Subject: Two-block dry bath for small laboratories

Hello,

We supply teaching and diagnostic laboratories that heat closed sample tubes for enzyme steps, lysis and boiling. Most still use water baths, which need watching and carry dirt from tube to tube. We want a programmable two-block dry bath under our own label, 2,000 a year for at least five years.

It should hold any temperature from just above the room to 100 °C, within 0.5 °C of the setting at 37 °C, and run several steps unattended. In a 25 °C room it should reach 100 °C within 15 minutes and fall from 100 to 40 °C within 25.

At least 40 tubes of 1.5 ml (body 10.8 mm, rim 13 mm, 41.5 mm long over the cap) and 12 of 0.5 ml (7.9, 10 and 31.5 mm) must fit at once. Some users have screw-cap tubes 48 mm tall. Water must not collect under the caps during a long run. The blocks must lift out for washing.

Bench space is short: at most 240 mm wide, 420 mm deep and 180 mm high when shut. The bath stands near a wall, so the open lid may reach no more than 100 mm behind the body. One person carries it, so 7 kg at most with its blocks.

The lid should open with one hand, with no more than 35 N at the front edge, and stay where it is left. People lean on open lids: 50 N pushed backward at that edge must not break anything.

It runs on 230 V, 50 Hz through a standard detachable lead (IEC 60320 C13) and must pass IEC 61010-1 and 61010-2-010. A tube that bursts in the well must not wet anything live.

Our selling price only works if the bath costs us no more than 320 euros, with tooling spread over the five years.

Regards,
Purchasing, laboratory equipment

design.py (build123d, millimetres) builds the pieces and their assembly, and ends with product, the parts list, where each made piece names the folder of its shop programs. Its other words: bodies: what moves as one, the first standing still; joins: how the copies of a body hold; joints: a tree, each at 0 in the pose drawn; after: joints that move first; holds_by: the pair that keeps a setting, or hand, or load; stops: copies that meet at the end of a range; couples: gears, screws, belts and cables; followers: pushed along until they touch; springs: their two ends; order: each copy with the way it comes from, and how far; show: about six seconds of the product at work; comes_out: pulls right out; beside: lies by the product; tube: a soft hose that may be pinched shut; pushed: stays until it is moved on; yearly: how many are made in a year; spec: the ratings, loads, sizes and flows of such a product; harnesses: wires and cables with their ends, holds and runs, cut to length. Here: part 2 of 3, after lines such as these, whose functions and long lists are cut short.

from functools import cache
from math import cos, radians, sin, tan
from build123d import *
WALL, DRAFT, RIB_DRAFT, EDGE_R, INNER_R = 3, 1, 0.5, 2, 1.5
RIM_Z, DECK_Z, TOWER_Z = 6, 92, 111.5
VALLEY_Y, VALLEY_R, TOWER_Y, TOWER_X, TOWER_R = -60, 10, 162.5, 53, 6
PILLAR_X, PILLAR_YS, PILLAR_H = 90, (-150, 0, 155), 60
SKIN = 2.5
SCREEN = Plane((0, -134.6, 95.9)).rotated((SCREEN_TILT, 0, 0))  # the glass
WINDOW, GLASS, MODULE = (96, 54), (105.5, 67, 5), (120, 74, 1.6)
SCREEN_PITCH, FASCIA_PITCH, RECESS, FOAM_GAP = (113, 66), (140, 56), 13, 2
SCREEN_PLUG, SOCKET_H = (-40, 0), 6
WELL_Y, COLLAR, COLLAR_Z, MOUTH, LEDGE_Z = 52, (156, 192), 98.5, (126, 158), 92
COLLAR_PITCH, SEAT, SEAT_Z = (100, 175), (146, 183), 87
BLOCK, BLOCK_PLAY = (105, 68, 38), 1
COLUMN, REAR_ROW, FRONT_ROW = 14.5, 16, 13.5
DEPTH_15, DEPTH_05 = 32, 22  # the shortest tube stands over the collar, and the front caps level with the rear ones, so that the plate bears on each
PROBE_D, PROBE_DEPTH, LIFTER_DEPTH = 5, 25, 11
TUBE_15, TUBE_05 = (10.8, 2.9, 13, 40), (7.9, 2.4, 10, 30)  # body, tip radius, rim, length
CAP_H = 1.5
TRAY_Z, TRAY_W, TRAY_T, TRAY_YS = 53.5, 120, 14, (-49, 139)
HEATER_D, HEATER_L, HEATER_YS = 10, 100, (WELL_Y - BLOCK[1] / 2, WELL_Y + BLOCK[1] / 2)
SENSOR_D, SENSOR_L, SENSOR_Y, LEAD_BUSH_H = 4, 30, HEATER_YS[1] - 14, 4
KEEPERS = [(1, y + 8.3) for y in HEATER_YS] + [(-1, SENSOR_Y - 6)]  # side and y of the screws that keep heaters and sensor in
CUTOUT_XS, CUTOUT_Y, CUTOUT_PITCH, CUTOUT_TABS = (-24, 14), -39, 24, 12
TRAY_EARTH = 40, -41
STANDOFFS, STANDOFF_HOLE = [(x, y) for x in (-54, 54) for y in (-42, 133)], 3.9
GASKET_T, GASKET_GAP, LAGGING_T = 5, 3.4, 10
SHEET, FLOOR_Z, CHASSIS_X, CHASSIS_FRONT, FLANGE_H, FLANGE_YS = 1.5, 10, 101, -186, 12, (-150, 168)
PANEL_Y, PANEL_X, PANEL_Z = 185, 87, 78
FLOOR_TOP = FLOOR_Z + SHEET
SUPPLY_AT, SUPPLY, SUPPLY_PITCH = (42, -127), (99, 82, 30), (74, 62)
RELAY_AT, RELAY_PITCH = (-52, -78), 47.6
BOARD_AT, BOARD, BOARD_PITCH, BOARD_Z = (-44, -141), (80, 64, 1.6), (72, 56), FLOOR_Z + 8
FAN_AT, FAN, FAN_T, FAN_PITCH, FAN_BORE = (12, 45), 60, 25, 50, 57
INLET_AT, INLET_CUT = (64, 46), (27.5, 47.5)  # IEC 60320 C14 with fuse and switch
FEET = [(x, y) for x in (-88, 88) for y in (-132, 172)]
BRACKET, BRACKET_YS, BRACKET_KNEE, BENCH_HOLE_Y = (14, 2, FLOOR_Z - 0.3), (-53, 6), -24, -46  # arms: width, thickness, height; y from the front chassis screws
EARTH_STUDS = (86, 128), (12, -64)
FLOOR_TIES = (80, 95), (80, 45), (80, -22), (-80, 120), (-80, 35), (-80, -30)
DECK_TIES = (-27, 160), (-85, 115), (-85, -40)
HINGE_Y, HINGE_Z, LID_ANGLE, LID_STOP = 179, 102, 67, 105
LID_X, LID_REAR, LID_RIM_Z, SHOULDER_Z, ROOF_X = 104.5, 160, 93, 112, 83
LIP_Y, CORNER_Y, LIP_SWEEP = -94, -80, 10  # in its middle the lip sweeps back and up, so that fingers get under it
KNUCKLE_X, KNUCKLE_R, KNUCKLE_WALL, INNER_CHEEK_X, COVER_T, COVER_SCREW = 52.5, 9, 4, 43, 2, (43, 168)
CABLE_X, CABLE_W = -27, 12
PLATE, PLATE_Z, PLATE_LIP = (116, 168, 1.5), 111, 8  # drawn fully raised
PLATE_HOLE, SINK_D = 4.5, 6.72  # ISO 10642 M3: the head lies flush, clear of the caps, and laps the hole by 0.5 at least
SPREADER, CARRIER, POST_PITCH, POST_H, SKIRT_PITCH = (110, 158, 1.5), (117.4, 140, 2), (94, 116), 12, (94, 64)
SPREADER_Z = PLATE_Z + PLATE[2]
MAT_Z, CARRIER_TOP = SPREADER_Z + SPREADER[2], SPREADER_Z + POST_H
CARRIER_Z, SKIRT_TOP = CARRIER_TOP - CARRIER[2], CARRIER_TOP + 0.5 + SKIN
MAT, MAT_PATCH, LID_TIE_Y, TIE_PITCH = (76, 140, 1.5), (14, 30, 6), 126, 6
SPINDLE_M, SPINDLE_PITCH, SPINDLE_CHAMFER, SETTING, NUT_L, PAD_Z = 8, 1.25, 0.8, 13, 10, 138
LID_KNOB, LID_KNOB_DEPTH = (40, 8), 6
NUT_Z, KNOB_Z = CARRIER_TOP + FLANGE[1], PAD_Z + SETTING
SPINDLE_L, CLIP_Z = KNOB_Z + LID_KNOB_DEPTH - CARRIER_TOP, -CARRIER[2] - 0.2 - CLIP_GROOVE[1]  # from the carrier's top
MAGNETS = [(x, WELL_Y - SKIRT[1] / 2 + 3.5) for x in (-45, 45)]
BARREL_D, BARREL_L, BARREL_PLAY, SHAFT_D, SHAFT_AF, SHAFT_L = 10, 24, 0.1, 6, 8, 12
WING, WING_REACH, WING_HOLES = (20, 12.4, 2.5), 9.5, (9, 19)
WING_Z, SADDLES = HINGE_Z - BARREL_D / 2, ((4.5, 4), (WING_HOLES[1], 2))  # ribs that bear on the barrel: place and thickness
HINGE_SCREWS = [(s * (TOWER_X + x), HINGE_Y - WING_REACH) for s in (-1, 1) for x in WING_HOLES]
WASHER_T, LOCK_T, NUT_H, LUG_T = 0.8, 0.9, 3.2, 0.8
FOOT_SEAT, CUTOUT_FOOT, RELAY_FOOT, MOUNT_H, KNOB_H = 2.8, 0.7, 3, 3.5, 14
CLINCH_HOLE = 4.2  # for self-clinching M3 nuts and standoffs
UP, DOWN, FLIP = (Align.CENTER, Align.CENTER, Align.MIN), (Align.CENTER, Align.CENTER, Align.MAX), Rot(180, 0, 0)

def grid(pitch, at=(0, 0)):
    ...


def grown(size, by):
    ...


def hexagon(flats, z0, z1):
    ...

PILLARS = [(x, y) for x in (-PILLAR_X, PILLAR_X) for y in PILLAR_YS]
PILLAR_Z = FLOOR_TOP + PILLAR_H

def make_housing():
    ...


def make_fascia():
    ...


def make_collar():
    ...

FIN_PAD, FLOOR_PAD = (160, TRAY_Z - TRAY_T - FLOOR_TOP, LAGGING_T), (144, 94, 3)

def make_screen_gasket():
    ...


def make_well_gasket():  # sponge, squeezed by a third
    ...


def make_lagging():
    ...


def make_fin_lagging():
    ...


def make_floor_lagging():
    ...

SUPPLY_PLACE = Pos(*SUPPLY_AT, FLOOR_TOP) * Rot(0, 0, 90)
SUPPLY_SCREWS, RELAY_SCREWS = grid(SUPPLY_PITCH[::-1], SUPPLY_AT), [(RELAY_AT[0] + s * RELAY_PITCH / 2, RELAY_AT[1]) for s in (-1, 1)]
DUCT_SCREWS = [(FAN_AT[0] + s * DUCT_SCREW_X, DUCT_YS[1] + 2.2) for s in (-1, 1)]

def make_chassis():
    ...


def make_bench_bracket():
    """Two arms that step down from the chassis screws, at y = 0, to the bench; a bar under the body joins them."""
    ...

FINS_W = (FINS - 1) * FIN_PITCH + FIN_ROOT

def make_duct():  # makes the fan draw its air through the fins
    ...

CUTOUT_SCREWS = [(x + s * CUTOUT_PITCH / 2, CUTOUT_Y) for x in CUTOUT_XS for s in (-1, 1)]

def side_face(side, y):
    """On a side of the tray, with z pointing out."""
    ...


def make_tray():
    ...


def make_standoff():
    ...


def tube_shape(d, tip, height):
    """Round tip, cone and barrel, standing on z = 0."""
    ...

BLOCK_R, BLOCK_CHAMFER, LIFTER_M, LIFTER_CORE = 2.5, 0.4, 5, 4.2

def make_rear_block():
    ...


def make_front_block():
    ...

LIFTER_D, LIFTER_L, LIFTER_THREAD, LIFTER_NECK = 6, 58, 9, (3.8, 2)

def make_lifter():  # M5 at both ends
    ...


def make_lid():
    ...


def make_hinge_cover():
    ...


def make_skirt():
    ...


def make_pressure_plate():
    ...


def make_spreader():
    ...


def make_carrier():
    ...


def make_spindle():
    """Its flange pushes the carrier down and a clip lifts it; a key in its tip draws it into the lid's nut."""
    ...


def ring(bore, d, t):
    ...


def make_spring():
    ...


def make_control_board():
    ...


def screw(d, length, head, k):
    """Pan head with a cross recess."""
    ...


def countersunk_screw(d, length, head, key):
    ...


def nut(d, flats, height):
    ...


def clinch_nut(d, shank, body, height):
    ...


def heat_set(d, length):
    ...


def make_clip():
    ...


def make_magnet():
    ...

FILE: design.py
def make_hinge_body(side):
    """Barrel and wing, from the barrel's inner end on the axis."""
    with BuildPart() as body:
        with Locations((side * BARREL_L / 2, 0)):
            Cylinder(BARREL_D / 2, BARREL_L, rotation=(0, 90, 0))
            Cylinder(SHAFT_D / 2 + 0.02, BARREL_L, rotation=(0, 90, 0), mode=Mode.SUBTRACT)
        with Locations((side * (BARREL_L - WING[0] / 2), 0, -BARREL_D / 2)):
            Box(*WING, align=(Align.CENTER, Align.MAX, Align.MIN))
        with Locations(*[(side * x, -WING_REACH) for x in WING_HOLES]):
            Hole(1.65)
    return body.part


def make_hinge_shaft():
    with BuildPart() as shaft:
        add(hexagon(SHAFT_AF, 0, SHAFT_L))
        chamfer(shaft.edges().group_by(Axis.Z)[-1], 0.6)
        Cylinder(SHAFT_D / 2, BARREL_L, align=DOWN)
        with Locations((0, 0, -BARREL_L)):
            Cylinder(SHAFT_D / 2 + 1, 1, align=DOWN)
    return shaft.part


def make_pillar():
    with BuildPart() as pillar:
        add(hexagon(7, 0, PILLAR_H))
        Cylinder(2, PILLAR_H + 8, align=UP)
        Cylinder(2, 8, align=UP, mode=Mode.SUBTRACT)
    return pillar.part


def make_foot_washer():
    with BuildPart() as washer:
        with Locations((0, 0, -FOOT_SEAT)):
            Cylinder(5.3, 1, align=UP)
        Hole(2.15)
    return washer.part


def make_foot():
    with BuildPart() as foot:
        Cone(8.5, 10, FLOOR_Z, align=DOWN)
        fillet(foot.edges().group_by(Axis.Z)[0], 1.1)
        with Locations((0, 0, -FOOT_SEAT)):
            Cylinder(4.5, FLOOR_Z, align=DOWN, mode=Mode.SUBTRACT)
        add(make_foot_washer(), mode=Mode.SUBTRACT)
        Hole(2.15)
    return foot.part


def make_tube(d, tip, rim, length):
    with BuildPart() as tube:
        add(tube_shape(d, tip, length))
        with BuildSketch(Plane.XY.offset(length - 1.2)):
            Circle(rim / 2)
        extrude(amount=1.2)
        with BuildSketch(Plane.XY.offset(length)):  # the snap cap with its tab and hinge
            Circle(rim / 2 - 0.3)
            RectangleRounded(0.4 * rim, rim + 3.5, 1)
        extrude(amount=CAP_H)
    return tube.part


def make_screen_module():
    with BuildPart() as module:
        with Locations((0, 0, -GLASS[2])):
            Box(*GLASS, align=UP)
            Box(*MODULE, align=DOWN)
        Box(*grown(WINDOW, -1.5), 1, align=DOWN, mode=Mode.SUBTRACT)
        with Locations((*SCREEN_PLUG, -GLASS[2] - MODULE[2])):
            Box(9.9, 4.5, SOCKET_H, align=DOWN)  # JST PH socket
        with Locations(*grid(SCREEN_PITCH)):
            Hole(1.6)
    return module.part


def make_screen_face():
    with BuildPart() as face:
        Box(*grown(WINDOW, -1.5), 1, align=DOWN)
    return face.part


def make_heater_mat():
    with BuildPart() as mat:
        Box(*MAT, align=UP)
        Hole(5)
        with Locations((CABLE_X, MAT_PATCH[1] / 2)):  # sensor, fuse and leads lie under this patch
            Box(*MAT_PATCH, align=UP)
    return mat.part


def make_cutout():
    with BuildPart() as cutout:
        with BuildSketch():
            SlotOverall(CUTOUT_PITCH + 8, 8)
            Circle(10)
            with GridLocations(CUTOUT_PITCH, 0, 2, 1):
                Circle(1.7, mode=Mode.SUBTRACT)
        extrude(amount=CUTOUT_FOOT)
        Cylinder(7.5, 11, align=UP)
        with GridLocations(CUTOUT_TABS, 0, 2, 1):
            Box(0.8, 6.3, 20, align=UP)
    return cutout.part


SUPPLY_STEP, TERMINAL_PITCH = 17, 9.5


def supply_terminal(k):
    """L, N, earth, minus and plus, from the supply's middle."""
    return (SUPPLY[0] - SUPPLY_STEP) / 2, 3 - SUPPLY[1] / 2 + (k + 0.5) * TERMINAL_PITCH, 17


def make_supply():
    l, w, h = SUPPLY
    x, y, z = supply_terminal(2)
    with BuildPart() as supply:
        Box(l, w, 1.5, align=UP)
        with Locations((-SUPPLY_STEP / 2, 0)):
            Box(l - SUPPLY_STEP, w, h, align=UP)
            with Locations((0, 0, h)), GridLocations(8, 8, 8, 8):
                Cylinder(2.5, 2, mode=Mode.SUBTRACT)
        with Locations((x - 1, y)):
            Box(SUPPLY_STEP - 2, 5 * TERMINAL_PITCH, z, align=UP)
            with GridLocations(0, TERMINAL_PITCH, 1, 6):
                Box(SUPPLY_STEP - 2, 1.5, h - 5, align=UP)
        with Locations(*grid(SUPPLY_PITCH)):
            Cylinder(1.5, 2, align=UP, mode=Mode.SUBTRACT)
    return supply.part


def make_terminal_cover():
    with BuildPart() as cover:
        with Locations((SUPPLY[0] / 2, supply_terminal(2)[1], SUPPLY[2] - 0.5)):
            for length, height in ((SUPPLY_STEP - 0.3, 1.2), (1.2, 7)):
                Box(length, 5 * TERMINAL_PITCH + 1.5, height, align=(Align.MAX, Align.CENTER, Align.MAX))
    return cover.part


RELAY_TERMINALS = (48.6, 25.4), 15


def make_relay():
    with BuildPart() as relay:
        Box(60, 45, 23, align=UP)
        with Locations(*[(1.1 * x, y, RELAY_TERMINALS[1]) for x, y in grid(RELAY_TERMINALS[0])]):
            Box(17, 11, 10, align=UP, mode=Mode.SUBTRACT)
        with Locations(*[(s * (RELAY_PITCH / 2 + 5), 0, RELAY_FOOT) for s in (-1, 1)]):
            Box(20, 10, 20, align=UP, mode=Mode.SUBTRACT)
        with GridLocations(RELAY_PITCH, 0, 2, 1):
            Hole(2.25)
    return relay.part


def make_fan_frame():
    with BuildPart() as frame:
        with BuildSketch(Plane.XY, Plane.XY.offset(FAN_T - 4)):
            RectangleRounded(FAN, FAN, 4)
        extrude(amount=4)
        Cylinder(FAN / 2 - 0.2, FAN_T, align=UP)
        Hole(FAN_BORE / 2)
        Cylinder(15.5, 3, align=UP)
        with PolarLocations(22, 3):
            Box(14, 3.8, 3, align=UP)
        with Locations(*grid((FAN_PITCH, FAN_PITCH))):
            Hole(2.15)
    return frame.part


def make_fan_rotor():
    with BuildPart() as rotor:
        with Locations((0, 0, 14)):
            Cylinder(15.5, 21)
            with PolarLocations(19, 7):
                Box(13, 22, 1, rotation=(50, 0, 0))
    return rotor.part


INLET_PINS, INLET_TABS, INLET_DEPTH = ((-7, -15.5), (7, -15.5), (0, -11.5)), {"L": (-4, 14), "N": (4, 14), "PE": (0, -11.5)}, 24
ROCKER_Y, ROCKER_Z, ROCKER_TILT = 14, 2, 9

# The inlet's switch, from the rocker's pivot. In each pole a sprung, greased plunger slides along a see-saw blade and tips it as it passes the fulcrum
ROCKER_W, ROCKER_HEEL, ROCKER_WELL, PIVOT_D, PIVOT_L, SWITCH_PLAY = 12.6, (8.2, 3), (19.2, 13), 1.6, 1, 0.1
POLE_YS, POLE_ROOM = (-3.5, 3.5), (14.4, 6, 18)
STEM_D, STEM_L, PLUNGER_D, PLUNGER_L, PLUNGER_TRAVEL = 4, 12, 2.5, 8, 0.6
CLICK_D, CLICK_WIRE, CLICK_FREE = 2.4, 0.3, 9  # the plunger's spring
BLADE, BLADE_TILT, FULCRUM_DEPTH, FULCRUM_T, HORN_W, NOTCH_L, CONTACT = (12, 5, 0.5), 10, 15, 0.8, 0.6, 1.2, (3, 3, 0.8)
LEAN = radians(ROCKER_TILT + BLADE_TILT)  # of the stem on the blade, at rest
TIP_REACH = (FULCRUM_DEPTH * cos(radians(BLADE_TILT)) - FULCRUM_T / 2 - BLADE[2] - PLUNGER_D / 2) / cos(LEAN) + PLUNGER_D / 2
CLICK_L = TIP_REACH - PLUNGER_L
CRADLE_X, CRADLE_H = 3.25, 5  # the blade's walls stand just clear of the stem
PIVOT = Pos(0, ROCKER_Y, ROCKER_Z)
FULCRUMS = [PIVOT * Pos(0, y, -FULCRUM_DEPTH) for y in POLE_YS]


def switch_room():
    """The rocker's well, whose floor stops it both ways, with its two pivot pins and a chamber for each pole."""
    floor = ROCKER_HEEL[0] * sin(radians(ROCKER_TILT)) + ROCKER_HEEL[1] * cos(radians(ROCKER_TILT))
    with BuildPart() as room:
        Box(*ROCKER_WELL, 2 * floor)
        with Locations(*[(0, y) for y in POLE_YS]):
            Box(*POLE_ROOM, align=DOWN)
        with GridLocations(0, ROCKER_WELL[1], 1, 2):
            Cylinder(PIVOT_D / 2, 2 * PIVOT_L, rotation=(90, 0, 0), mode=Mode.SUBTRACT)
    return room.part


def blade_seat():
    """The fulcrum, with two horns that keep the blade in place; the fixed contact lies at -x, the blade's rest at +x."""
    height = POLE_ROOM[2] - FULCRUM_DEPTH
    with BuildPart() as seat:
        Box(FULCRUM_T, BLADE[1], height, align=DOWN)
        Cylinder(FULCRUM_T / 2, BLADE[1], rotation=(90, 0, 0))
        with GridLocations(0, BLADE[1] - HORN_W, 1, 2):
            Box(FULCRUM_T, HORN_W, height)
        with Locations(*[Rot(0, s * BLADE_TILT, 0) * Pos(s * BLADE[0] / 2, 0, FULCRUM_T / 2 + CRADLE_H - BLADE[2]) for s in (-1, 1)]):
            Box(*CONTACT, align=DOWN)
    return seat.part


def make_inlet():
    with BuildPart() as inlet:
        with BuildSketch():
            RectangleRounded(31, 51.5, 2)
        extrude(amount=3)
        with BuildSketch():
            RectangleRounded(*grown(INLET_CUT, -0.2), 2.3)
        extrude(amount=-INLET_DEPTH)
        with BuildSketch(Plane.XY.offset(3)):
            with Locations((0, -13.5)):
                Polygon((-12.3, -8.3), (12.3, -8.3), (12.3, 3.3), (7.3, 8.3), (-7.3, 8.3), (-12.3, 3.3), align=None)
        extrude(amount=-16.5, mode=Mode.SUBTRACT)
        with Locations(*[(*pin, -14) for pin in INLET_PINS]):
            Box(2, 4, 15.5, align=UP)
        with Locations(*[(*tab, -INLET_DEPTH) for tab in INLET_TABS.values()]):
            Box(0.8, 4.8, 8, align=DOWN)
        with Locations(PIVOT):
            add(switch_room(), mode=Mode.SUBTRACT)
        with Locations(*FULCRUMS):
            add(blade_seat())
        with BuildSketch(Plane.XY.offset(3)):  # fuse drawer
            Rectangle(24, 8)
            Rectangle(23, 7, mode=Mode.SUBTRACT)
        extrude(amount=-1.5, mode=Mode.SUBTRACT)
        with BuildSketch(Plane.XZ):  # snaps
            Polygon((13.25, -SHEET - 0.1), (13.25, -SHEET - 7), (14.45, -SHEET - 0.1), align=None)
            mirror(about=Plane.YZ)
        extrude(amount=4, both=True)
    return inlet.part


def make_rocker():
    x, depth = ROCKER_HEEL
    with BuildPart() as rocker:
        with BuildSketch(Plane.XZ):
            Polygon((-8.8, 3.2), (-x, -depth), (x, -depth), (8.8, 3.2), (0, 1.8), align=None)
        extrude(amount=ROCKER_W / 2, both=True)
        with Locations(*[(0, y) for y in POLE_YS]):
            Cylinder(STEM_D / 2, STEM_L, align=DOWN)
            Cylinder((PLUNGER_D + SWITCH_PLAY) / 2, STEM_L, align=DOWN, mode=Mode.SUBTRACT)
        with GridLocations(0, ROCKER_W, 1, 2):
            Cylinder((PIVOT_D + SWITCH_PLAY) / 2, 2 * PIVOT_L, rotation=(90, 0, 0), mode=Mode.SUBTRACT)
    return rocker.part


def make_switch_plunger():
    with BuildPart() as plunger:
        with Locations((0, 0, PLUNGER_D / 2)):
            Sphere(PLUNGER_D / 2)
            Cylinder(PLUNGER_D / 2, PLUNGER_L - PLUNGER_D / 2, align=UP)
    return plunger.part


def make_switch_spring():
    return ring(CLICK_D - 2 * CLICK_WIRE, CLICK_D, CLICK_L)


def make_contact_blade():
    """A cradle round the rocker's stem, with a wing at each end."""
    l, w, t = BLADE
    with BuildPart() as blade:
        with BuildSketch(Plane.XZ):
            Polygon((0, 0), (CRADLE_X + t, 0), (CRADLE_X + t, CRADLE_H - t), (l / 2, CRADLE_H - t), (l / 2, CRADLE_H), (CRADLE_X, CRADLE_H), (CRADLE_X, t), (0, t), align=None)
            mirror(about=Plane.YZ)
        extrude(amount=w / 2, both=True)
        with GridLocations(0, w, 1, 2):  # notches for the horns
            Box(NOTCH_L, 2 * (HORN_W + SWITCH_PLAY), t, align=UP, mode=Mode.SUBTRACT)
    return blade.part


def make_tie_mount():
    with BuildPart() as mount:
        Box(12.5, 12.5, 1, align=UP)
        Box(4, 7, MOUNT_H, align=UP)
        with Locations((0, 0, 1)):
            Box(4, 3.4, 1.5, align=UP, mode=Mode.SUBTRACT)
    return mount.part


def make_knob():
    with BuildPart() as knob:
        Cylinder(10, 9, align=UP)
        with PolarLocations(10.5, 12):
            Cylinder(1.5, 9, align=UP, mode=Mode.SUBTRACT)
        Cylinder(5, KNOB_H, align=UP)
        with Locations((0, 0, KNOB_H)):
            Hole(LIFTER_M / 2, LIFTER_DEPTH)
    return knob.part


def make_lid_knob():
    d, height = LID_KNOB
    with BuildPart() as knob:
        Cylinder(d / 2, height, align=UP)
        chamfer(knob.edges().group_by(Axis.Z)[-1], 1.5)
        with PolarLocations(d / 2 + 0.5, 24):
            Cylinder(1.5, height, align=UP, mode=Mode.SUBTRACT)
        Cylinder(SPINDLE_M / 2, LID_KNOB_DEPTH, align=UP, mode=Mode.SUBTRACT)
    return knob.part


def rod(d, length):
    return Solid.make_cylinder(d / 2, length)


def cartridge(d, length, bush):
    """A heater or probe, with the bush from which its leads come."""
    with BuildPart() as part:
        Cylinder(d / 2, length, align=DOWN)
        Cylinder(bush / 2, LEAD_BUSH_H, align=UP)
    return part.part


# ---------------------------------------------------------------- places

OPEN = Pos(0, HINGE_Y, HINGE_Z) * Rot(-LID_ANGLE, 0, 0) * Pos(0, -HINGE_Y, -HINGE_Z)
OVER_WELL = OPEN * Pos(0, WELL_Y)
TRAY = Pos(0, 0, TRAY_Z)
REAR, FRONT = (Pos(0, y, TRAY_Z + BLOCK[2]) for y in HEATER_YS[::-1])
INLET = Plane((INLET_AT[0], PANEL_Y, INLET_AT[1]), (-1, 0, 0), (0, 1, 0)).location
ROCKER = INLET * PIVOT * Rot(0, -ROCKER_TILT, 0)  # switched off
BLOWER = Plane((FAN_AT[0], PANEL_Y - SHEET, FAN_AT[1]), (1, 0, 0), (0, -1, 0)).location
BARRELS = {side: Pos(side * TOWER_X, HINGE_Y, HINGE_Z) for side in (-1, 1)}
LIFTER_AT = Pos(-125, 120)


def in_well(block, column, row, pitch, depth):
    return block * Pos(column * COLUMN, row * pitch, -depth) * Rot(0, 0, -55)


if __name__ == "__main__":
    m3x6, m4x8, m4_clinch = screw(3, 6, 5.6, 2.4), screw(4, 8, 8, 3.1), clinch_nut(4, 5.4, 7.9, 2)
    tap29, tap35 = screw(2.9, 9.5, 5.5, 2.4), screw(3.5, 9.5, 6.6, 2.9)
    tube15, tube05, mount, magnet = make_tube(*TUBE_15), make_tube(*TUBE_05), make_tie_mount(), make_magnet()
    washer, lock_washer, m4_nut = ring(3.2, 9, WASHER_T), ring(4.6, 7.6, LOCK_T), nut(4, 7, NUT_H)
    assembly = Compound(children=[
        make_housing(),  # Housing-1
        make_fascia(),  # Fascia-1
        SCREEN.location * make_screen_gasket(),  # Screen gasket-1
        SCREEN.location * make_screen_module(),  # Screen module-1
        SCREEN.location * make_screen_face(),  # Screen-1
        *[SCREEN.location * Pos(*p, -GLASS[2] - MODULE[2]) * FLIP * screw(2.9, 8, 5.5, 2.4) for p in grid(SCREEN_PITCH)],  # Screen screw
        *[SCREEN.location * Pos(*p, -RECESS - WALL) * FLIP * tap29 for p in grid(FASCIA_PITCH)],  # Fascia screw
        Pos(0, WELL_Y) * make_collar(),  # Collar-1
        *[Pos(*p, SEAT_Z - WALL) * FLIP * tap29 for p in grid(COLLAR_PITCH, (0, WELL_Y))],  # Collar screw
        *[Pos(0, WELL_Y, LEDGE_Z - SKIN - k * LAGGING_T) * make_lagging() for k in (1, 2, 3)],  # Lagging
        *[Pos(*p, PILLAR_Z) * FLIP * heat_set(4, 8) for p in PILLARS],  # Insert
        *[Pos(*p, FLOOR_TOP) * make_pillar() for p in PILLARS],  # Pillar
        *[Pos(*p, DECK_Z - WALL) * FLIP * mount for p in DECK_TIES],  # Deck mount
        *[Pos(*p, DECK_Z - WALL) * FLIP * magnet for p in MAGNETS],  # Deck magnet
        *[Pos(*p, WING_Z + WING[2]) * FLIP * heat_set(3, 5) for p in HINGE_SCREWS],  # Hinge insert
        BARRELS[-1] * make_hinge_body(-1),  # Left hinge-1
        BARRELS[1] * make_hinge_body(1),  # Right hinge-1
        OPEN * BARRELS[-1] * Rot(0, 90, 0) * make_hinge_shaft(),  # Left hinge shaft-1
        OPEN * BARRELS[1] * Rot(0, -90, 0) * make_hinge_shaft(),  # Right hinge shaft-1
        *[Pos(*p, WING_Z) * FLIP * screw(3, 8, 5.6, 2.4) for p in HINGE_SCREWS],  # Hinge screw
        OPEN * make_lid(),  # Lid-1
        OPEN * Pos(0, HINGE_Y, HINGE_Z) * make_hinge_cover(),  # Hinge cover-1
        *[OPEN * Pos(s * COVER_SCREW[0], COVER_SCREW[1], HINGE_Z - COVER_T) * FLIP * tap29 for s in (-1, 1)],  # Cover screw
        OVER_WELL * make_skirt(),  # Skirt-1
        *[OVER_WELL * Pos(*p, SKIRT_TOP - SKIN) * FLIP * screw(2.9, 8, 5.5, 2.4) for p in grid(SKIRT_PITCH)],  # Skirt screw
        *[OPEN * Pos(*p, DECK_Z + SKIN) * magnet for p in MAGNETS],  # Lid magnet
        OVER_WELL * Pos(0, 0, NUT_Z) * FLIP * heat_set(SPINDLE_M, NUT_L),  # Spindle nut-1
        OVER_WELL * Pos(0, 0, CARRIER_TOP) * make_spindle(),  # Spindle-1
        OVER_WELL * Pos(0, 0, CARRIER_TOP + CLIP_Z) * make_clip(),  # Spindle clip-1
        OVER_WELL * Pos(0, 0, KNOB_Z) * make_lid_knob(),  # Lid knob-1
        OVER_WELL * Pos(0, 0, CARRIER_Z) * make_carrier(),  # Carrier-1
        OVER_WELL * Pos(0, 0, PLATE_Z) * make_pressure_plate(),  # Pressure plate-1
        OVER_WELL * Pos(0, 0, PLATE_Z) * FLIP * countersunk_screw(3, 5, SINK_D, 2),  # Plate screw-1
        OVER_WELL * Pos(0, 0, SPREADER_Z) * make_spreader(),  # Spreader-1
        OVER_WELL * Pos(0, 0, MAT_Z) * clinch_nut(3, CLINCH_HOLE, 6.3, 1.5),  # Plate nut-1
        OVER_WELL * Pos(0, 0, MAT_Z) * make_heater_mat(),  # Heater mat-1
        *[OVER_WELL * Pos(*p, SPREADER_Z) * ring(3, CLINCH_HOLE, POST_H) for p in grid(POST_PITCH)],  # Guide post
        *[OVER_WELL * Pos(*p, MAT_Z) * make_spring() for p in grid(POST_PITCH)],  # Spring
        *[OVER_WELL * Pos(*p, CARRIER_TOP) * washer for p in grid(POST_PITCH)],  # Post washer
        *[OVER_WELL * Pos(*p, CARRIER_TOP + WASHER_T) * m3x6 for p in grid(POST_PITCH)],  # Post screw
        Pos(0, 0, FLOOR_Z) * make_chassis(),  # Chassis-1
        *[Pos(*p, FLOOR_Z) * make_foot() for p in FEET],  # Foot
        *[Pos(*p, FLOOR_Z) * make_foot_washer() for p in FEET],  # Foot washer
        *[Pos(*p, FLOOR_TOP) * m4_clinch for p in FEET],  # Foot nut
        *[Pos(*p, FLOOR_Z - FOOT_SEAT) * FLIP * screw(4, 6, 8, 3.1) for p in FEET],  # Foot screw
        Pos(0, PILLAR_YS[0], FLOOR_Z) * make_bench_bracket(),  # Bench bracket-1
        *[Pos(*p, FLOOR_Z - (BRACKET[1] if p[1] == PILLAR_YS[0] else 0)) * FLIP * m4x8 for p in PILLARS],  # Chassis screw
        *[Pos(*p, FLOOR_TOP) * mount for p in FLOOR_TIES],  # Floor mount
        *[Pos(*p, FLOOR_Z) * rod(4, 12) for p in EARTH_STUDS],  # Earth stud
        *[Pos(*p, FLOOR_TOP) * m4_nut for p in EARTH_STUDS],  # Stud nut
        *[Pos(*p, FLOOR_TOP + NUT_H + LUG_T) * lock_washer for p in EARTH_STUDS],  # Earth washer
        *[Pos(*p, FLOOR_TOP + NUT_H + LUG_T + LOCK_T) * m4_nut for p in EARTH_STUDS],  # Earth nut
        *[Pos(*p, FLOOR_TOP) * make_standoff() for p in STANDOFFS],  # Standoff
        *[Pos(*p, FLOOR_Z) * FLIP * tap35 for p in STANDOFFS],  # Standoff screw
        *[Location((s * (FINS_W + LAGGING_T + 0.4) / 2 - LAGGING_T / 2, sum(TRAY_YS) / 2, FLOOR_TOP + FIN_PAD[1] / 2), (90, 90, 0)) * make_fin_lagging() for s in (-1, 1)],  # Fin lagging
        Pos(0, TRAY_YS[1] - FLOOR_PAD[0] / 2, FLOOR_TOP) * Rot(0, 0, 90) * make_floor_lagging(),  # Floor lagging-1
        TRAY * make_tray(),  # Tray-1
        *[TRAY * Pos(*p) * screw(3.5, 22, 6.6, 2.9) for p in STANDOFFS],  # Tray screw
        TRAY * Pos(*TRAY_EARTH, LUG_T) * lock_washer,  # Tray earth washer-1
        TRAY * Pos(*TRAY_EARTH, LUG_T + LOCK_T) * m4x8,  # Tray earth screw-1
        TRAY * Pos(0, WELL_Y) * make_well_gasket(),  # Well gasket-1
        *[TRAY * side_face(1, y) * cartridge(HEATER_D - 0.03, HEATER_L, 7) for y in HEATER_YS],  # Heater
        TRAY * side_face(-1, SENSOR_Y) * cartridge(SENSOR_D, SENSOR_L, 2.8),  # Sensor-1
        *[TRAY * side_face(*k) * washer for k in KEEPERS],  # Keeper washer
        *[TRAY * side_face(*k) * Pos(0, 0, WASHER_T) * m3x6 for k in KEEPERS],  # Keeper screw
        TRAY * Pos(CUTOUT_XS[0], CUTOUT_Y) * make_cutout(),  # Thermal cut-out-1
        TRAY * Pos(CUTOUT_XS[1], CUTOUT_Y) * make_cutout(),  # Thermal fuse-1
        *[TRAY * Pos(*p, CUTOUT_FOOT) * m3x6 for p in CUTOUT_SCREWS],  # Cut-out screw
        SUPPLY_PLACE * make_supply(),  # Power supply-1
        SUPPLY_PLACE * make_terminal_cover(),  # Terminal cover-1
        *[Pos(*p, FLOOR_Z) * FLIP * ring(3.4, 6.2, WASHER_T) for p in SUPPLY_SCREWS],  # Supply washer
        *[Pos(*p, FLOOR_Z - WASHER_T) * FLIP * screw(3, 4, 5.6, 2.4) for p in SUPPLY_SCREWS],  # Supply screw
        Pos(*RELAY_AT, FLOOR_TOP) * make_relay(),  # Relay-1
        *[Pos(*p, FLOOR_Z) * FLIP * m4_clinch for p in RELAY_SCREWS],  # Relay nut
        *[Pos(*p, FLOOR_TOP + RELAY_FOOT) * lock_washer for p in RELAY_SCREWS],  # Relay washer
        *[Pos(*p, FLOOR_TOP + RELAY_FOOT + LOCK_T) * m4x8 for p in RELAY_SCREWS],  # Relay screw
        *[Pos(*p, FLOOR_Z) * ring(3, CLINCH_HOLE, BOARD_Z - FLOOR_Z) for p in grid(BOARD_PITCH, BOARD_AT)],  # Board post
        Pos(*BOARD_AT, BOARD_Z) * make_control_board(),  # Control board-1
        *[Pos(*p, BOARD_Z + BOARD[2]) * m3x6 for p in grid(BOARD_PITCH, BOARD_AT)],  # Board screw
        make_duct(),  # Duct-1
        *[Pos(*p, FLOOR_Z) * FLIP * tap29 for p in DUCT_SCREWS],  # Duct screw
        BLOWER * make_fan_frame(),  # Fan-1
        BLOWER * make_fan_rotor(),  # Fan rotor-1
        *[BLOWER * Pos(*p, -SHEET) * FLIP * screw(4.8, 9.5, 9.1, 4) for p in grid((FAN_PITCH, FAN_PITCH))],  # Fan screw
        INLET * make_inlet(),  # Mains inlet-1
        ROCKER * make_rocker(),  # Rocker-1
        *[ROCKER * Pos(0, y, -CLICK_L) * make_switch_spring() for y in POLE_YS],  # Switch spring
        *[ROCKER * Pos(0, y, -TIP_REACH) * make_switch_plunger() for y in POLE_YS],  # Switch plunger
        *[INLET * p * Rot(0, BLADE_TILT, 0) * Pos(0, 0, FULCRUM_T / 2) * make_contact_blade() for p in FULCRUMS],  # Contact blade
        REAR * make_rear_block(),  # Rear block-1
        FRONT * make_front_block(),  # Front block-1
        *[in_well(REAR, c, r, REAR_ROW, DEPTH_15) * tube15 for c in (-3, 3) for r in (-1.5, 1.5)],  # Pink tube
        *[in_well(REAR, 0, r, REAR_ROW, DEPTH_15) * tube15 for r in (-1.5, 1.5)],  # Blue tube
        *[in_well(FRONT, c, r, FRONT_ROW, DEPTH_15) * tube15 for c in (-3, 3) for r in (-2, 2)],  # Clear tube
        *[in_well(FRONT, c, r, FRONT_ROW, DEPTH_05) * tube05 for c in (-2, 0, 2) for r in (-2, 2)],  # Small tube
        LIFTER_AT * make_knob(),  # Lifter knob-1
        LIFTER_AT * Pos(0, 0, KNOB_H - LIFTER_THREAD + LIFTER_L / 2) * make_lifter(),  # Lifter-1
    ])


# ---------------------------------------------------------------- product

def copies(name, count):
    return [f"{name}-{k + 1}" for k in range(count)]


def at(place, *point):
    return [round(v, 3) for v in (place * Pos(*point)).position]


def way(place, *direction):
    return [round(b - a, 4) for a, b in zip(place.position, (place * Pos(*direction)).position)]


def put(name, count, side, travel=40):
    return {"put": copies(name, count), "from": side, "travel": travel}


def made(folder, material, finish, **more):
    return {"folder": folder, "material": material, "finish": finish, **more}


def unit(name, material, finish, grams, **more):
    return {"bought": name, "material": material, "finish": finish, "grams": grams, **more}


def thread(d, pitch, start, end, male=False):
    return {"male": male, "d": d, "pitch": pitch, "from": list(start), "to": list(end)}


def tube(ml, finish, grams):
    return unit(f"microtube {ml} ml with snap cap", "PP", finish, grams, prop=True)


ABOVE, BELOW, RIGHT, LEFT, BEHIND, AHEAD = [0, 0, 1], [0, 0, -1], [1, 0, 0], [-1, 0, 0], [0, 1, 0], [0, -1, 0]
LID_TOP, LID_UNDER, SCREEN_TOP, SCREEN_UNDER = (way(p, 0, 0, s) for p in (OPEN, SCREEN.location) for s in (1, -1))
OFF_WHITE = "#dcd8cd plastic"
SCREEN_UNIT = "4.3 inch colour touch screen module, serial, 5 V 1.5 W"
INLET_UNIT = ("IEC appliance inlet C14, prewired with two-pole switch and fuse T3.15 A, snap-in, 1.5 mm panel, "
              f"plunger springs {CLICK_WIRE} x {CLICK_D} x {CLICK_FREE} of 2.1 to 2.5 N, operating force 4 N")
FAN_UNIT = "axial fan 60 x 60 x 25, 24 V 5 W, 65 m3/h, 140 Pa"
SUPPLY_UNIT, FOOT_UNIT = "enclosed power supply 24 V 50 W, 2.2 A, 99 x 82 x 30", "rubber foot 20 x 10, screw hole M4, 9 kg"
HINGE_UNIT = "torque hinge, barrel 10 x 24 with wing for M3, hexagon shaft 8, 0.9 N m"
STANDARD = {
    "TAPPING 2.9x8": ["Screen screw", "Skirt screw"], "TAPPING 2.9x9.5": ["Fascia screw", "Collar screw", "Cover screw", "Duct screw"],
    "TAPPING 3.5x9.5": ["Standoff screw"], "TAPPING 3.5x22": ["Tray screw"], "TAPPING 4.8x9.5": ["Fan screw"],
    "ISO7045 M3x4": ["Supply screw"], "ISO7045 M3x6": ["Post screw", "Keeper screw", "Cut-out screw", "Board screw"], "ISO7045 M3x8": ["Hinge screw"],
    "ISO10642 M3x5": ["Plate screw"], "ISO7045 M4x6": ["Foot screw"], "ISO7045 M4x8": ["Chassis screw", "Tray earth screw", "Relay screw"],
    "ISO4032 M4": ["Stud nut", "Earth nut"], "DIN6799 5": ["Spindle clip"], "INSERT M3x5": ["Hinge insert"], "INSERT M4x8": ["Insert"], "INSERT M8x10": ["Spindle nut"],
    "CLINCH M3": ["Plate nut"], "CLINCH M4": ["Relay nut", "Foot nut"], "STUD M4x12": ["Earth stud"], "STANDOFF M3x8": ["Board post"], "STANDOFF M3x12": ["Guide post"]}

PIECES = {
    "Housing": made("housing", "PC-ABS V0", OFF_WHITE),
    "Fascia": made("fascia", "PC-ABS V0", "white plastic"),
    "Lid": made("lid", "PC-ABS V0", OFF_WHITE),
    "Hinge cover": made("hinge_cover", "PC-ABS V0", OFF_WHITE),
    "Collar": made("collar", "PPS-GF40", "#ebe7dd plastic"),
    "Skirt": made("skirt", "PBT-GF30 V0", "black plastic"),
    "Duct": made("duct", "PBT-GF30 V0", "black plastic"),
    "Standoff": made("standoff", "PPS-GF40", "#b9a47c plastic"),
    "Chassis": made("chassis", "galvanised steel DX51D", "zinc steel"),
    "Bench bracket": made("bench_bracket", "stainless steel 304", "stainless steel 304"),
    "Pressure plate": made("pressure_plate", "stainless steel 304", "stainless steel 304"),
    "Spreader": made("spreader", "aluminium 5052-H32", "aluminium"),
    "Carrier": made("carrier", "aluminium 5052-H32", "aluminium"),
    "Tray": made("tray", "aluminium 6063-T6", "aluminium"),
    "Rear block": made("rear_block", "aluminium 6061-T6", "grey anodised aluminium"),
    "Front block": made("front_block", "aluminium 6061-T6", "grey anodised aluminium"),
    "Lifter": made("lifter", "stainless steel 303", "stainless steel 303"),
    "Spindle": made("spindle", "stainless steel 303", "stainless steel 303"),
    "Spring": made("spring", "stainless steel 304", "stainless steel 304"),
    "Screen gasket": made("screen_gasket", "foam", "black foam"),
    "Well gasket": made("well_gasket", "silicone", "#b5533c rubber"),  # ordered as closed-cell sponge, which the collar squeezes with about 0.1 kN
    # All lagging is ordered as needled glass-fibre felt
    "Lagging": made("lagging", "felt", "white felt"),
    "Fin lagging": made("fin_lagging", "felt", "white felt"),
    "Floor lagging": made("floor_lagging", "felt", "white felt"),
    "Control board": made("control_board", "FR4", "green"),
    **{name: {"bought": size} for size, names in STANDARD.items() for name in names},
    **dict.fromkeys(("Post washer", "Keeper washer"), unit("large or penny washer ISO7093 M3, 9 x 0.8, zinc steel", "steel", "zinc steel", 0.35)),
    **dict.fromkeys(("Earth washer", "Tray earth washer", "Relay washer"), unit("spring lock washer M4, DIN 127 B, 4.1 x 7.6 x 0.9", "zinc steel", "zinc steel", 0.19)),
    **dict.fromkeys(("Deck mount", "Floor mount"), unit("self-adhesive cable tie mount 12.5 x 12.5", "PA6", "white plastic", 0.3)),
    "Pillar": unit("male-female hexagon standoff M4 x 60 + 8, 7 across flats, aluminium", "aluminium", "aluminium", 6.5,
                   threads=[thread(4, 0.7, (0, 0, 0), (0, 0, 8)), thread(4, 0.7, (0, 0, PILLAR_H), (0, 0, PILLAR_H + 8), True)]),
    "Foot": unit(FOOT_UNIT, "rubber", "black rubber", 2.8),
    "Foot washer": unit(FOOT_UNIT, "zinc steel", "zinc steel", 0.6),
    "Supply washer": unit("spring lock washer M3, DIN 127 B, 3.1 x 6.2 x 0.8", "zinc steel", "zinc steel", 0.11),
    **{f"{hand} hinge{part}": unit(f"{HINGE_UNIT}, {hand.lower()}", material, "zinc steel", grams)
       for hand in ("Left", "Right") for part, material, grams in (("", "zinc die-cast", 16), (" shaft", "hardened steel", 5))},
    **dict.fromkeys(("Lid magnet", "Deck magnet"), unit("block magnet 60 x 10 x 3, neodymium N42, nickel plated", "neodymium", "nickel", 13.5)),
    "Lid knob": unit("flat fluted knob 40 x 8, M8 brass bush", "bakelite", "black plastic", 16, threads=[thread(SPINDLE_M, SPINDLE_PITCH, (0, 0, 0), (0, 0, LID_KNOB_DEPTH))]),
    "Screen module": unit(SCREEN_UNIT, "FR4", "black plastic", 85),
    "Screen": unit(SCREEN_UNIT, "glass", "#2b2a8c plastic", 12),
    "Heater mat": unit("self-adhesive silicone heater mat 76 x 140, 24 V 40 W, with Pt1000 sensor and thermal fuse 150 C", "silicone", "#b5533c rubber", 30),
    "Heater": unit("cartridge heater 10 x 100, 230 V 150 W", "stainless steel 304", "stainless steel 304", 36),
    "Sensor": unit("temperature probe Pt1000 class A, 4 x 30", "stainless steel 304", "stainless steel 304", 3),
    "Thermal cut-out": unit("bimetal disc thermostat, 120 C, opens when hot, 10 A", "phenolic", "black plastic", 6),
    "Thermal fuse": unit("one-shot disc thermal fuse, 150 C, 10 A", "ceramic", "white ceramic", 7),
    "Power supply": unit(SUPPLY_UNIT, "aluminium", "aluminium", 230, threads=[thread(3, 0.5, (*p, 0), (*p, 2)) for p in grid(SUPPLY_PITCH)]),
    "Terminal cover": unit(SUPPLY_UNIT, "PC", "clear", 1.5),
    "Relay": unit("solid state relay 10 A, 24 to 380 V AC, control 3 to 32 V DC", "potted plastic", "white plastic", 103),
    "Fan": unit(FAN_UNIT, "PBT-GF30", "black plastic", 38),
    "Fan rotor": unit(FAN_UNIT, "PBT-GF30", "dark grey plastic", 26),
    "Mains inlet": unit(INLET_UNIT, "PA6", "black plastic", 27),
    "Rocker": unit(INLET_UNIT, "PC", "red plastic", 1.5),
    "Switch plunger": unit(INLET_UNIT, "PA6", "white plastic", 0.04),
    "Switch spring": unit(INLET_UNIT, "spring steel", "spring steel", 0.04),
    "Contact blade": unit(INLET_UNIT, "copper", "silver", 0.45),
    "Lifter knob": unit("fluted knob 20, M5 brass bush", "bakelite", "black plastic", 5, threads=[thread(LIFTER_M, 0.8, (0, 0, KNOB_H), (0, 0, KNOB_H - LIFTER_DEPTH))]),
    "Pink tube": tube(1.5, "#c9628f plastic", 1), "Blue tube": tube(1.5, "#3f9fb8 plastic", 1),
    "Clear tube": tube(1.5, "#e6e4e2 plastic", 1), "Small tube": tube(0.5, "#e6e4e2 plastic", 0.5),
}

REAR_TUBES, FRONT_TUBES = copies("Pink tube", 4) + copies("Blue tube", 2), copies("Clear tube", 4) + copies("Small tube", 6)
SHUT, WIDE, BLOCK_LIFT, TUBE_LIFT = -LID_ANGLE, LID_STOP - LID_ANGLE, 50, 45
PULLED, PULLED_AT = FRONT_TUBES[2], in_well(FRONT, 3, -2, FRONT_ROW, DEPTH_15)
CAP_GAP = PLATE_Z - (TRAY_Z + BLOCK[2] - DEPTH_15 + TUBE_15[3] + CAP_H)  # from the raised plate down to the caps
TURNS, TO_CAPS = (360 * drop / SPINDLE_PITCH for drop in (SETTING, CAP_GAP))
HINGES = [[f"{hand} hinge-1", f"{hand} hinge shaft-1"] for hand in ("Left", "Right")]
POLES = list(enumerate(POLE_YS, 1))
CLICK_SPRINGS, PLUNGERS, BLADES = (copies(name, len(POLES)) for name in ("Switch spring", "Switch plunger", "Contact blade"))
PLATE_BODY = ["Pressure plate-1", "Plate screw-1", "Spreader-1", "Plate nut-1", "Heater mat-1", *copies("Guide post", 4), *copies("Post washer", 4), *copies("Post screw", 4)]
LID_BODY = ["Lid-1", "Hinge cover-1", "Skirt-1", *copies("Cover screw", 2), *copies("Skirt screw", 4), *copies("Lid magnet", 2), "Spindle nut-1", *[shaft for _, shaft in HINGES]]

ORDER = [
    {"put": ["Housing-1"]}, put("Insert", 6, BELOW, 90), put("Hinge insert", 4, BELOW, 110),
    {"group": "fascia", "steps": [{"put": ["Fascia-1"]}, put("Screen gasket", 1, SCREEN_UNDER), {"put": ["Screen module-1", "Screen-1"], "from": SCREEN_UNDER, "travel": 40},
                                  put("Screen screw", 4, SCREEN_UNDER)]},

    {"put": ["@fascia"], "from": SCREEN_TOP, "travel": 60}, {"put": copies("Fascia screw", 4), "path": [[12 * v for v in SCREEN_UNDER], [0, 0, -90]]},
    put("Collar", 1, ABOVE, 70), put("Collar screw", 4, BELOW, 100), *[{"put": [ring], "from": BELOW, "travel": 100} for ring in copies("Lagging", 3)],
    put("Pillar", 6, BELOW, 80), put("Deck mount", 3, BELOW, 100), put("Deck magnet", 2, BELOW, 100),
    {"group": "lid", "steps": [
        {"put": ["Spreader-1"]}, put("Guide post", 4, LID_UNDER), put("Plate nut", 1, LID_TOP), put("Heater mat", 1, LID_TOP), put("Spring", 4, LID_TOP),
        {"group": "carrier", "steps": [{"put": ["Carrier-1"]}, put("Spindle", 1, LID_TOP), put("Spindle clip", 1, way(OPEN, *AHEAD), 12)]},
        {"put": ["@carrier"], "from": LID_TOP, "travel": 40}, put("Post washer", 4, LID_TOP), put("Post screw", 4, LID_TOP),
        put("Skirt", 1, LID_TOP, 80), put("Lid magnet", 2, LID_TOP),
        {"group": "shell", "steps": [{"put": ["Lid-1"]}, put("Spindle nut", 1, LID_UNDER, 60)]},
        {"put": ["@shell"], "from": LID_TOP, "travel": 80}, put("Lid knob", 1, LID_TOP), put("Skirt screw", 4, LID_UNDER, 50),
        put("Pressure plate", 1, LID_UNDER), put("Plate screw", 1, LID_UNDER), put("Hinge cover", 1, LID_UNDER), put("Cover screw", 2, LID_UNDER)]},
    {"put": ["@lid"], "from": ABOVE, "travel": 60},
    *[{"put": hinge, "path": [[side * (SHAFT_L + WALL + 1), 0, 0], [0, 0, -110]]} for side, hinge in zip(BARRELS, HINGES)], put("Hinge screw", 4, BELOW, 110),
    {"group": "base", "steps": [
        {"put": ["Chassis-1"]}, put("Earth stud", 2, BELOW), put("Board post", 4, BELOW), put("Relay nut", 2, BELOW), put("Foot nut", 4, ABOVE),
        *[{"put": [f"Foot-{k}", f"Foot washer-{k}"], "from": BELOW, "travel": 20} for k in (1, 2, 3, 4)], put("Foot screw", 4, BELOW),
        put("Floor mount", 6, ABOVE), put("Stud nut", 2, ABOVE), {"put": ["Duct-1"], "path": [[0, -20, 0], [0, 0, 80]]}, put("Duct screw", 2, BELOW),
        {"put": ["Mains inlet-1", "Rocker-1", *CLICK_SPRINGS, *PLUNGERS, *BLADES], "from": BEHIND, "travel": 50}, {"put": ["Fan-1", "Fan rotor-1"], "from": ABOVE, "travel": 90}, put("Fan screw", 4, BEHIND),
        put("Standoff", 4, ABOVE), put("Standoff screw", 4, BELOW), put("Floor lagging", 1, ABOVE), put("Fin lagging", 2, ABOVE),
        {"group": "tray", "steps": [
            {"put": ["Tray-1"]}, put("Heater", 2, RIGHT, 120), put("Sensor", 1, LEFT),
            *[{"put": [f"Keeper {part}-{k + 1}"], "from": [side, 0, 0], "travel": 20} for k, (side, _) in enumerate(KEEPERS) for part in ("washer", "screw")],
            put("Thermal cut-out", 1, ABOVE), put("Thermal fuse", 1, ABOVE), put("Cut-out screw", 4, ABOVE), put("Well gasket", 1, ABOVE)]},
        {"put": ["@tray"], "from": ABOVE, "travel": 80}, put("Tray screw", 4, ABOVE),
        {"put": ["Power supply-1", "Terminal cover-1"], "from": ABOVE, "travel": 40}, put("Supply washer", 4, BELOW), put("Supply screw", 4, BELOW),
        put("Relay", 1, ABOVE), put("Relay washer", 2, ABOVE), put("Relay screw", 2, ABOVE), put("Control board", 1, ABOVE), put("Board screw", 4, ABOVE),
        put("Earth washer", 2, ABOVE), put("Earth nut", 2, ABOVE), put("Tray earth washer", 1, ABOVE), put("Tray earth screw", 1, ABOVE)]},
    {"put": ["@base"], "from": BELOW, "travel": 100}, put("Bench bracket", 1, BELOW), put("Chassis screw", 6, BELOW),
    put("Rear block", 1, ABOVE, 60), put("Front block", 1, ABOVE, 60), {"put": REAR_TUBES + FRONT_TUBES, "from": ABOVE, "travel": 50},
    {"group": "lifter", "steps": [{"put": ["Lifter knob-1"]}, put("Lifter", 1, ABOVE)]}, {"put": ["@lifter"], "from": ABOVE, "travel": 60},
]


def end(on, by, point, out, **more):
    return {"on": on, "by": by, "at": list(point), "out": out, **more}


def socket(ref):
    return {"board": "Control board-1", "ref": ref}


def floor_tie(k, radius):
    return {"tie": f"Floor mount-{k}", "at": [*FLOOR_TIES[k - 1], FLOOR_TOP + MOUNT_H + radius], "along": AHEAD}


def inlet_tab(name):
    return end("Mains inlet-1", "spade 4.8", at(INLET, *INLET_TABS[name], -INLET_DEPTH), AHEAD)


def supply_screw(k):
    return end("Power supply-1", "fork", at(SUPPLY_PLACE, *supply_terminal(k)), BEHIND, row=ABOVE)


def relay_screw(k):
    x, y = grid(RELAY_TERMINALS[0])[k]
    return end("Relay-1", "fork", at(Pos(*RELAY_AT, FLOOR_TOP), x, y, RELAY_TERMINALS[1]), RIGHT if x > 0 else LEFT, row=ABOVE)


def disc_tab(k, side):
    return end(("Thermal cut-out-1", "Thermal fuse-1")[k], "flag", (CUTOUT_XS[k] + side * CUTOUT_TABS / 2, CUTOUT_Y - 3, TRAY_Z + 16), AHEAD)


def stud_ring(k, out):
    return end(f"Earth stud-{k}", "ring M4", (*EARTH_STUDS[k - 1], FLOOR_TOP + NUT_H), out, row=ABOVE)


def side_lead(on, side, y):
    return end(on, "lead", at(TRAY * side_face(side, y), 0, 0, LEAD_BUSH_H), [side, 0, 0], row=ABOVE, pitch=2.4)


LIVE, NEUTRAL, EARTH = (f"0.75 mm2 {colour} silicone" for colour in ("brown", "blue", "green-yellow"))
HEATER_LEAD, SIGNAL = "0.5 mm2 white PTFE", "AWG26"
BEFORE_NUTS, BASE_DONE = "Board screw-4", "Tray earth screw-1"
HARNESSES = [
    {"name": "Mains", "after": BASE_DONE,
     "ends": {"inlet_l": inlet_tab("L"), "inlet_n": inlet_tab("N"), "supply_l": supply_screw(0), "supply_n": supply_screw(1), "relay_in": relay_screw(2),
              "fuse_out": disc_tab(1, 1), "front": side_lead("Heater-1", 1, HEATER_YS[0]), "rear": side_lead("Heater-2", 1, HEATER_YS[1])},
     "holds": {"t1": floor_tie(1, 2.2), "t2": floor_tie(2, 2.8), "t3": floor_tie(3, 3.2)},
     "runs": [["inlet_l", 80, "t1", 52, "t2", 70, "t3", 60, "supply_l"], ["inlet_n", 90, "t1"], ["rear", 72, "t2"], ["front", 70, "t3"], ["t3", 60, "supply_n"],
              ["t3", 155, [60, -55, 17], [0, -55, 20], [-5, -85, 26], "relay_in"], ["t3", 120, [78, -48, 45], [45, -56, 66], "fuse_out"]],
     "wires": [["L", "inlet_l.1", "supply_l.1", LIVE, 1.6], ["L", "inlet_l.1", "relay_in.1", LIVE, 1.3], ["N", "inlet_n.1", "supply_n.1", NEUTRAL, 1.6],
               *[wire for heater in ("front", "rear") for wire in (["HEAT", "fuse_out.1", f"{heater}.1", HEATER_LEAD, 0.65], ["N", "supply_n.1", f"{heater}.2", HEATER_LEAD, 0.65])]]},
    {"name": "Relay to cut-out", "after": BASE_DONE, "ends": {"relay": relay_screw(3), "cutout": disc_tab(0, -1)},
     "runs": [["relay", 60, "cutout"]], "wires": [["SWITCHED", "relay.1", "cutout.1", LIVE, 1.3]]},
    {"name": "Cut-out to fuse", "after": BASE_DONE, "ends": {"cutout": disc_tab(0, 1), "fuse": disc_tab(1, -1)},
     "runs": [["cutout", 40, "fuse"]], "wires": [["GUARDED", "cutout.1", "fuse.1", LIVE, 1.3]]},
    {"name": "Earth", "after": BEFORE_NUTS, "ends": {"inlet": inlet_tab("PE"), "stud": stud_ring(1, LEFT)},
     "runs": [["inlet", 40, "stud"]], "wires": [["PE", "inlet.1", "stud.1", EARTH]]},
    {"name": "Bonding", "after": BEFORE_NUTS,
     "ends": {"stud": stud_ring(2, RIGHT), "supply": supply_screw(2), "tray": end("Tray earth screw-1", "ring M4", (*TRAY_EARTH, TRAY_Z), AHEAD, row=ABOVE, after=BASE_DONE)},
     "runs": [["stud", 45, "supply"], ["stud", 50, "tray"]], "wires": [["PE", "stud.1", "supply.1", EARTH], ["PE", "stud.1", "tray.1", EARTH]]},
    {"name": "24 V", "after": BASE_DONE, "ends": {"minus": supply_screw(3), "plus": supply_screw(4), "board": socket("J1")},
     "runs": [["minus", 105, "board"], ["plus", 95, "board"]], "wires": [["VIN", "plus.1", "board.1", "AWG20 red", 2], ["GND", "minus.1", "board.2", "AWG20 black", 2]]},
    {"name": "Relay control", "after": BASE_DONE, "ends": {"plus": relay_screw(0), "minus": relay_screw(1), "board": socket("J4")},
     "runs": [["plus", 50, "board"], ["minus", 70, "board"]], "wires": [["+5V", "board.1", "plus.1", f"{SIGNAL} red", 0.01], ["RELAY_SW", "board.3", "minus.1", f"{SIGNAL} black", 0.01]]},
    {"name": "Fan and sensor", "after": BASE_DONE,
     "ends": {"fan": end("Fan-1", "lead", at(BLOWER, -FAN / 2, 0, FAN_T / 2), LEFT, row=ABOVE, pitch=1.3), "sensor": side_lead("Sensor-1", -1, SENSOR_Y) | {"pitch": 1.2},
              "fan_plug": socket("J3"), "sensor_plug": socket("J5")},
     "holds": {"t4": floor_tie(4, 1.2), "t5": floor_tie(5, 1.5), "t6": floor_tie(6, 1.5)},
     "runs": [["fan", 100, "t4", 88, "t5", 68, "t6", 135, "fan_plug"], ["sensor", 60, "t5"], ["t6", 135, "sensor_plug"]],
     "wires": [["+24V", "fan_plug.1", "fan.1", f"{SIGNAL} red", 0.21], ["FAN_SW", "fan_plug.2", "fan.2", f"{SIGNAL} black", 0.21],
               ["T_TRAY", "sensor_plug.1", "sensor.1", f"{SIGNAL} white PTFE"], ["GND", "sensor_plug.2", "sensor.2", f"{SIGNAL} white PTFE"]]},
    {"name": "Screen", "after": "Fascia screw-4",  # board and module both have their pins in the order +5V, TX, RX, GND
     "ends": {"screen": end("Screen module-1", "JST PH 4", at(SCREEN.location, *SCREEN_PLUG, -GLASS[2] - MODULE[2] - SOCKET_H), SCREEN_UNDER, row=RIGHT), "board": socket("J6")},
     "runs": [["screen", 200, "board"]],
     "wires": [["+5V", "board.1", "screen.1", f"{SIGNAL} red", 0.3], ["TX>RX", "board.2", "screen.3", f"{SIGNAL} yellow", 0.01],
               ["RX>TX", "board.3", "screen.2", f"{SIGNAL} green", 0.01], ["GND", "board.4", "screen.4", f"{SIGNAL} black", 0.3]]},
    {"name": "Lid", "after": "Skirt-1",
     "ends": {"mat": end("Heater mat-1", "lead", at(OVER_WELL, CABLE_X, MAT_PATCH[1], MAT_Z + 3.5), way(OPEN, *BEHIND), row=RIGHT, pitch=1.8), "board": socket("J2") | {"fitted_in_place": True}},
     "holds": {"skirt": {"tie": "Skirt-1", "at": at(OPEN, CABLE_X, LID_TIE_Y, SKIRT_TOP + 2.2), "along": way(OPEN, *BEHIND)},
               **{f"d{k + 1}": {"tie": f"Deck mount-{k + 1}", "at": [*p, DECK_Z - WALL - MOUNT_H - 2.2], "along": AHEAD, "after": "Hinge screw-4"} for k, p in enumerate(DECK_TIES)}},
     "runs": [["mat", 56, "skirt"], {"via": ["skirt", 100, at(OPEN, CABLE_X, LID_REAR, 123), [CABLE_X, HINGE_Y + 3, DECK_Z], "d1", 90, "d2", 160, "d3", 220, "board"], "cover": "sleeve"}],
     "wires": [["+24V", "board.1", "mat.1", "AWG22 red silicone", 1.7], ["LID_SW", "board.2", "mat.2", "AWG22 black silicone", 1.7],
               ["T_LID", "board.3", "mat.3", f"{SIGNAL} white silicone"], ["GND", "board.4", "mat.4", f"{SIGNAL} white silicone"]]},
]

LID_GRIP = at(OPEN, -20, LIP_Y + LIP_SWEEP + 2, 128)  # under the lip, near its middle
LID_PUSH = at(OPEN, 0, LIP_Y + LIP_SWEEP + 1, 130.8)  # on the lip
LID_DRAG = [*HINGES, *copies("Lid magnet", 2), *copies("Deck magnet", 2), "the bought hinges' torque"]
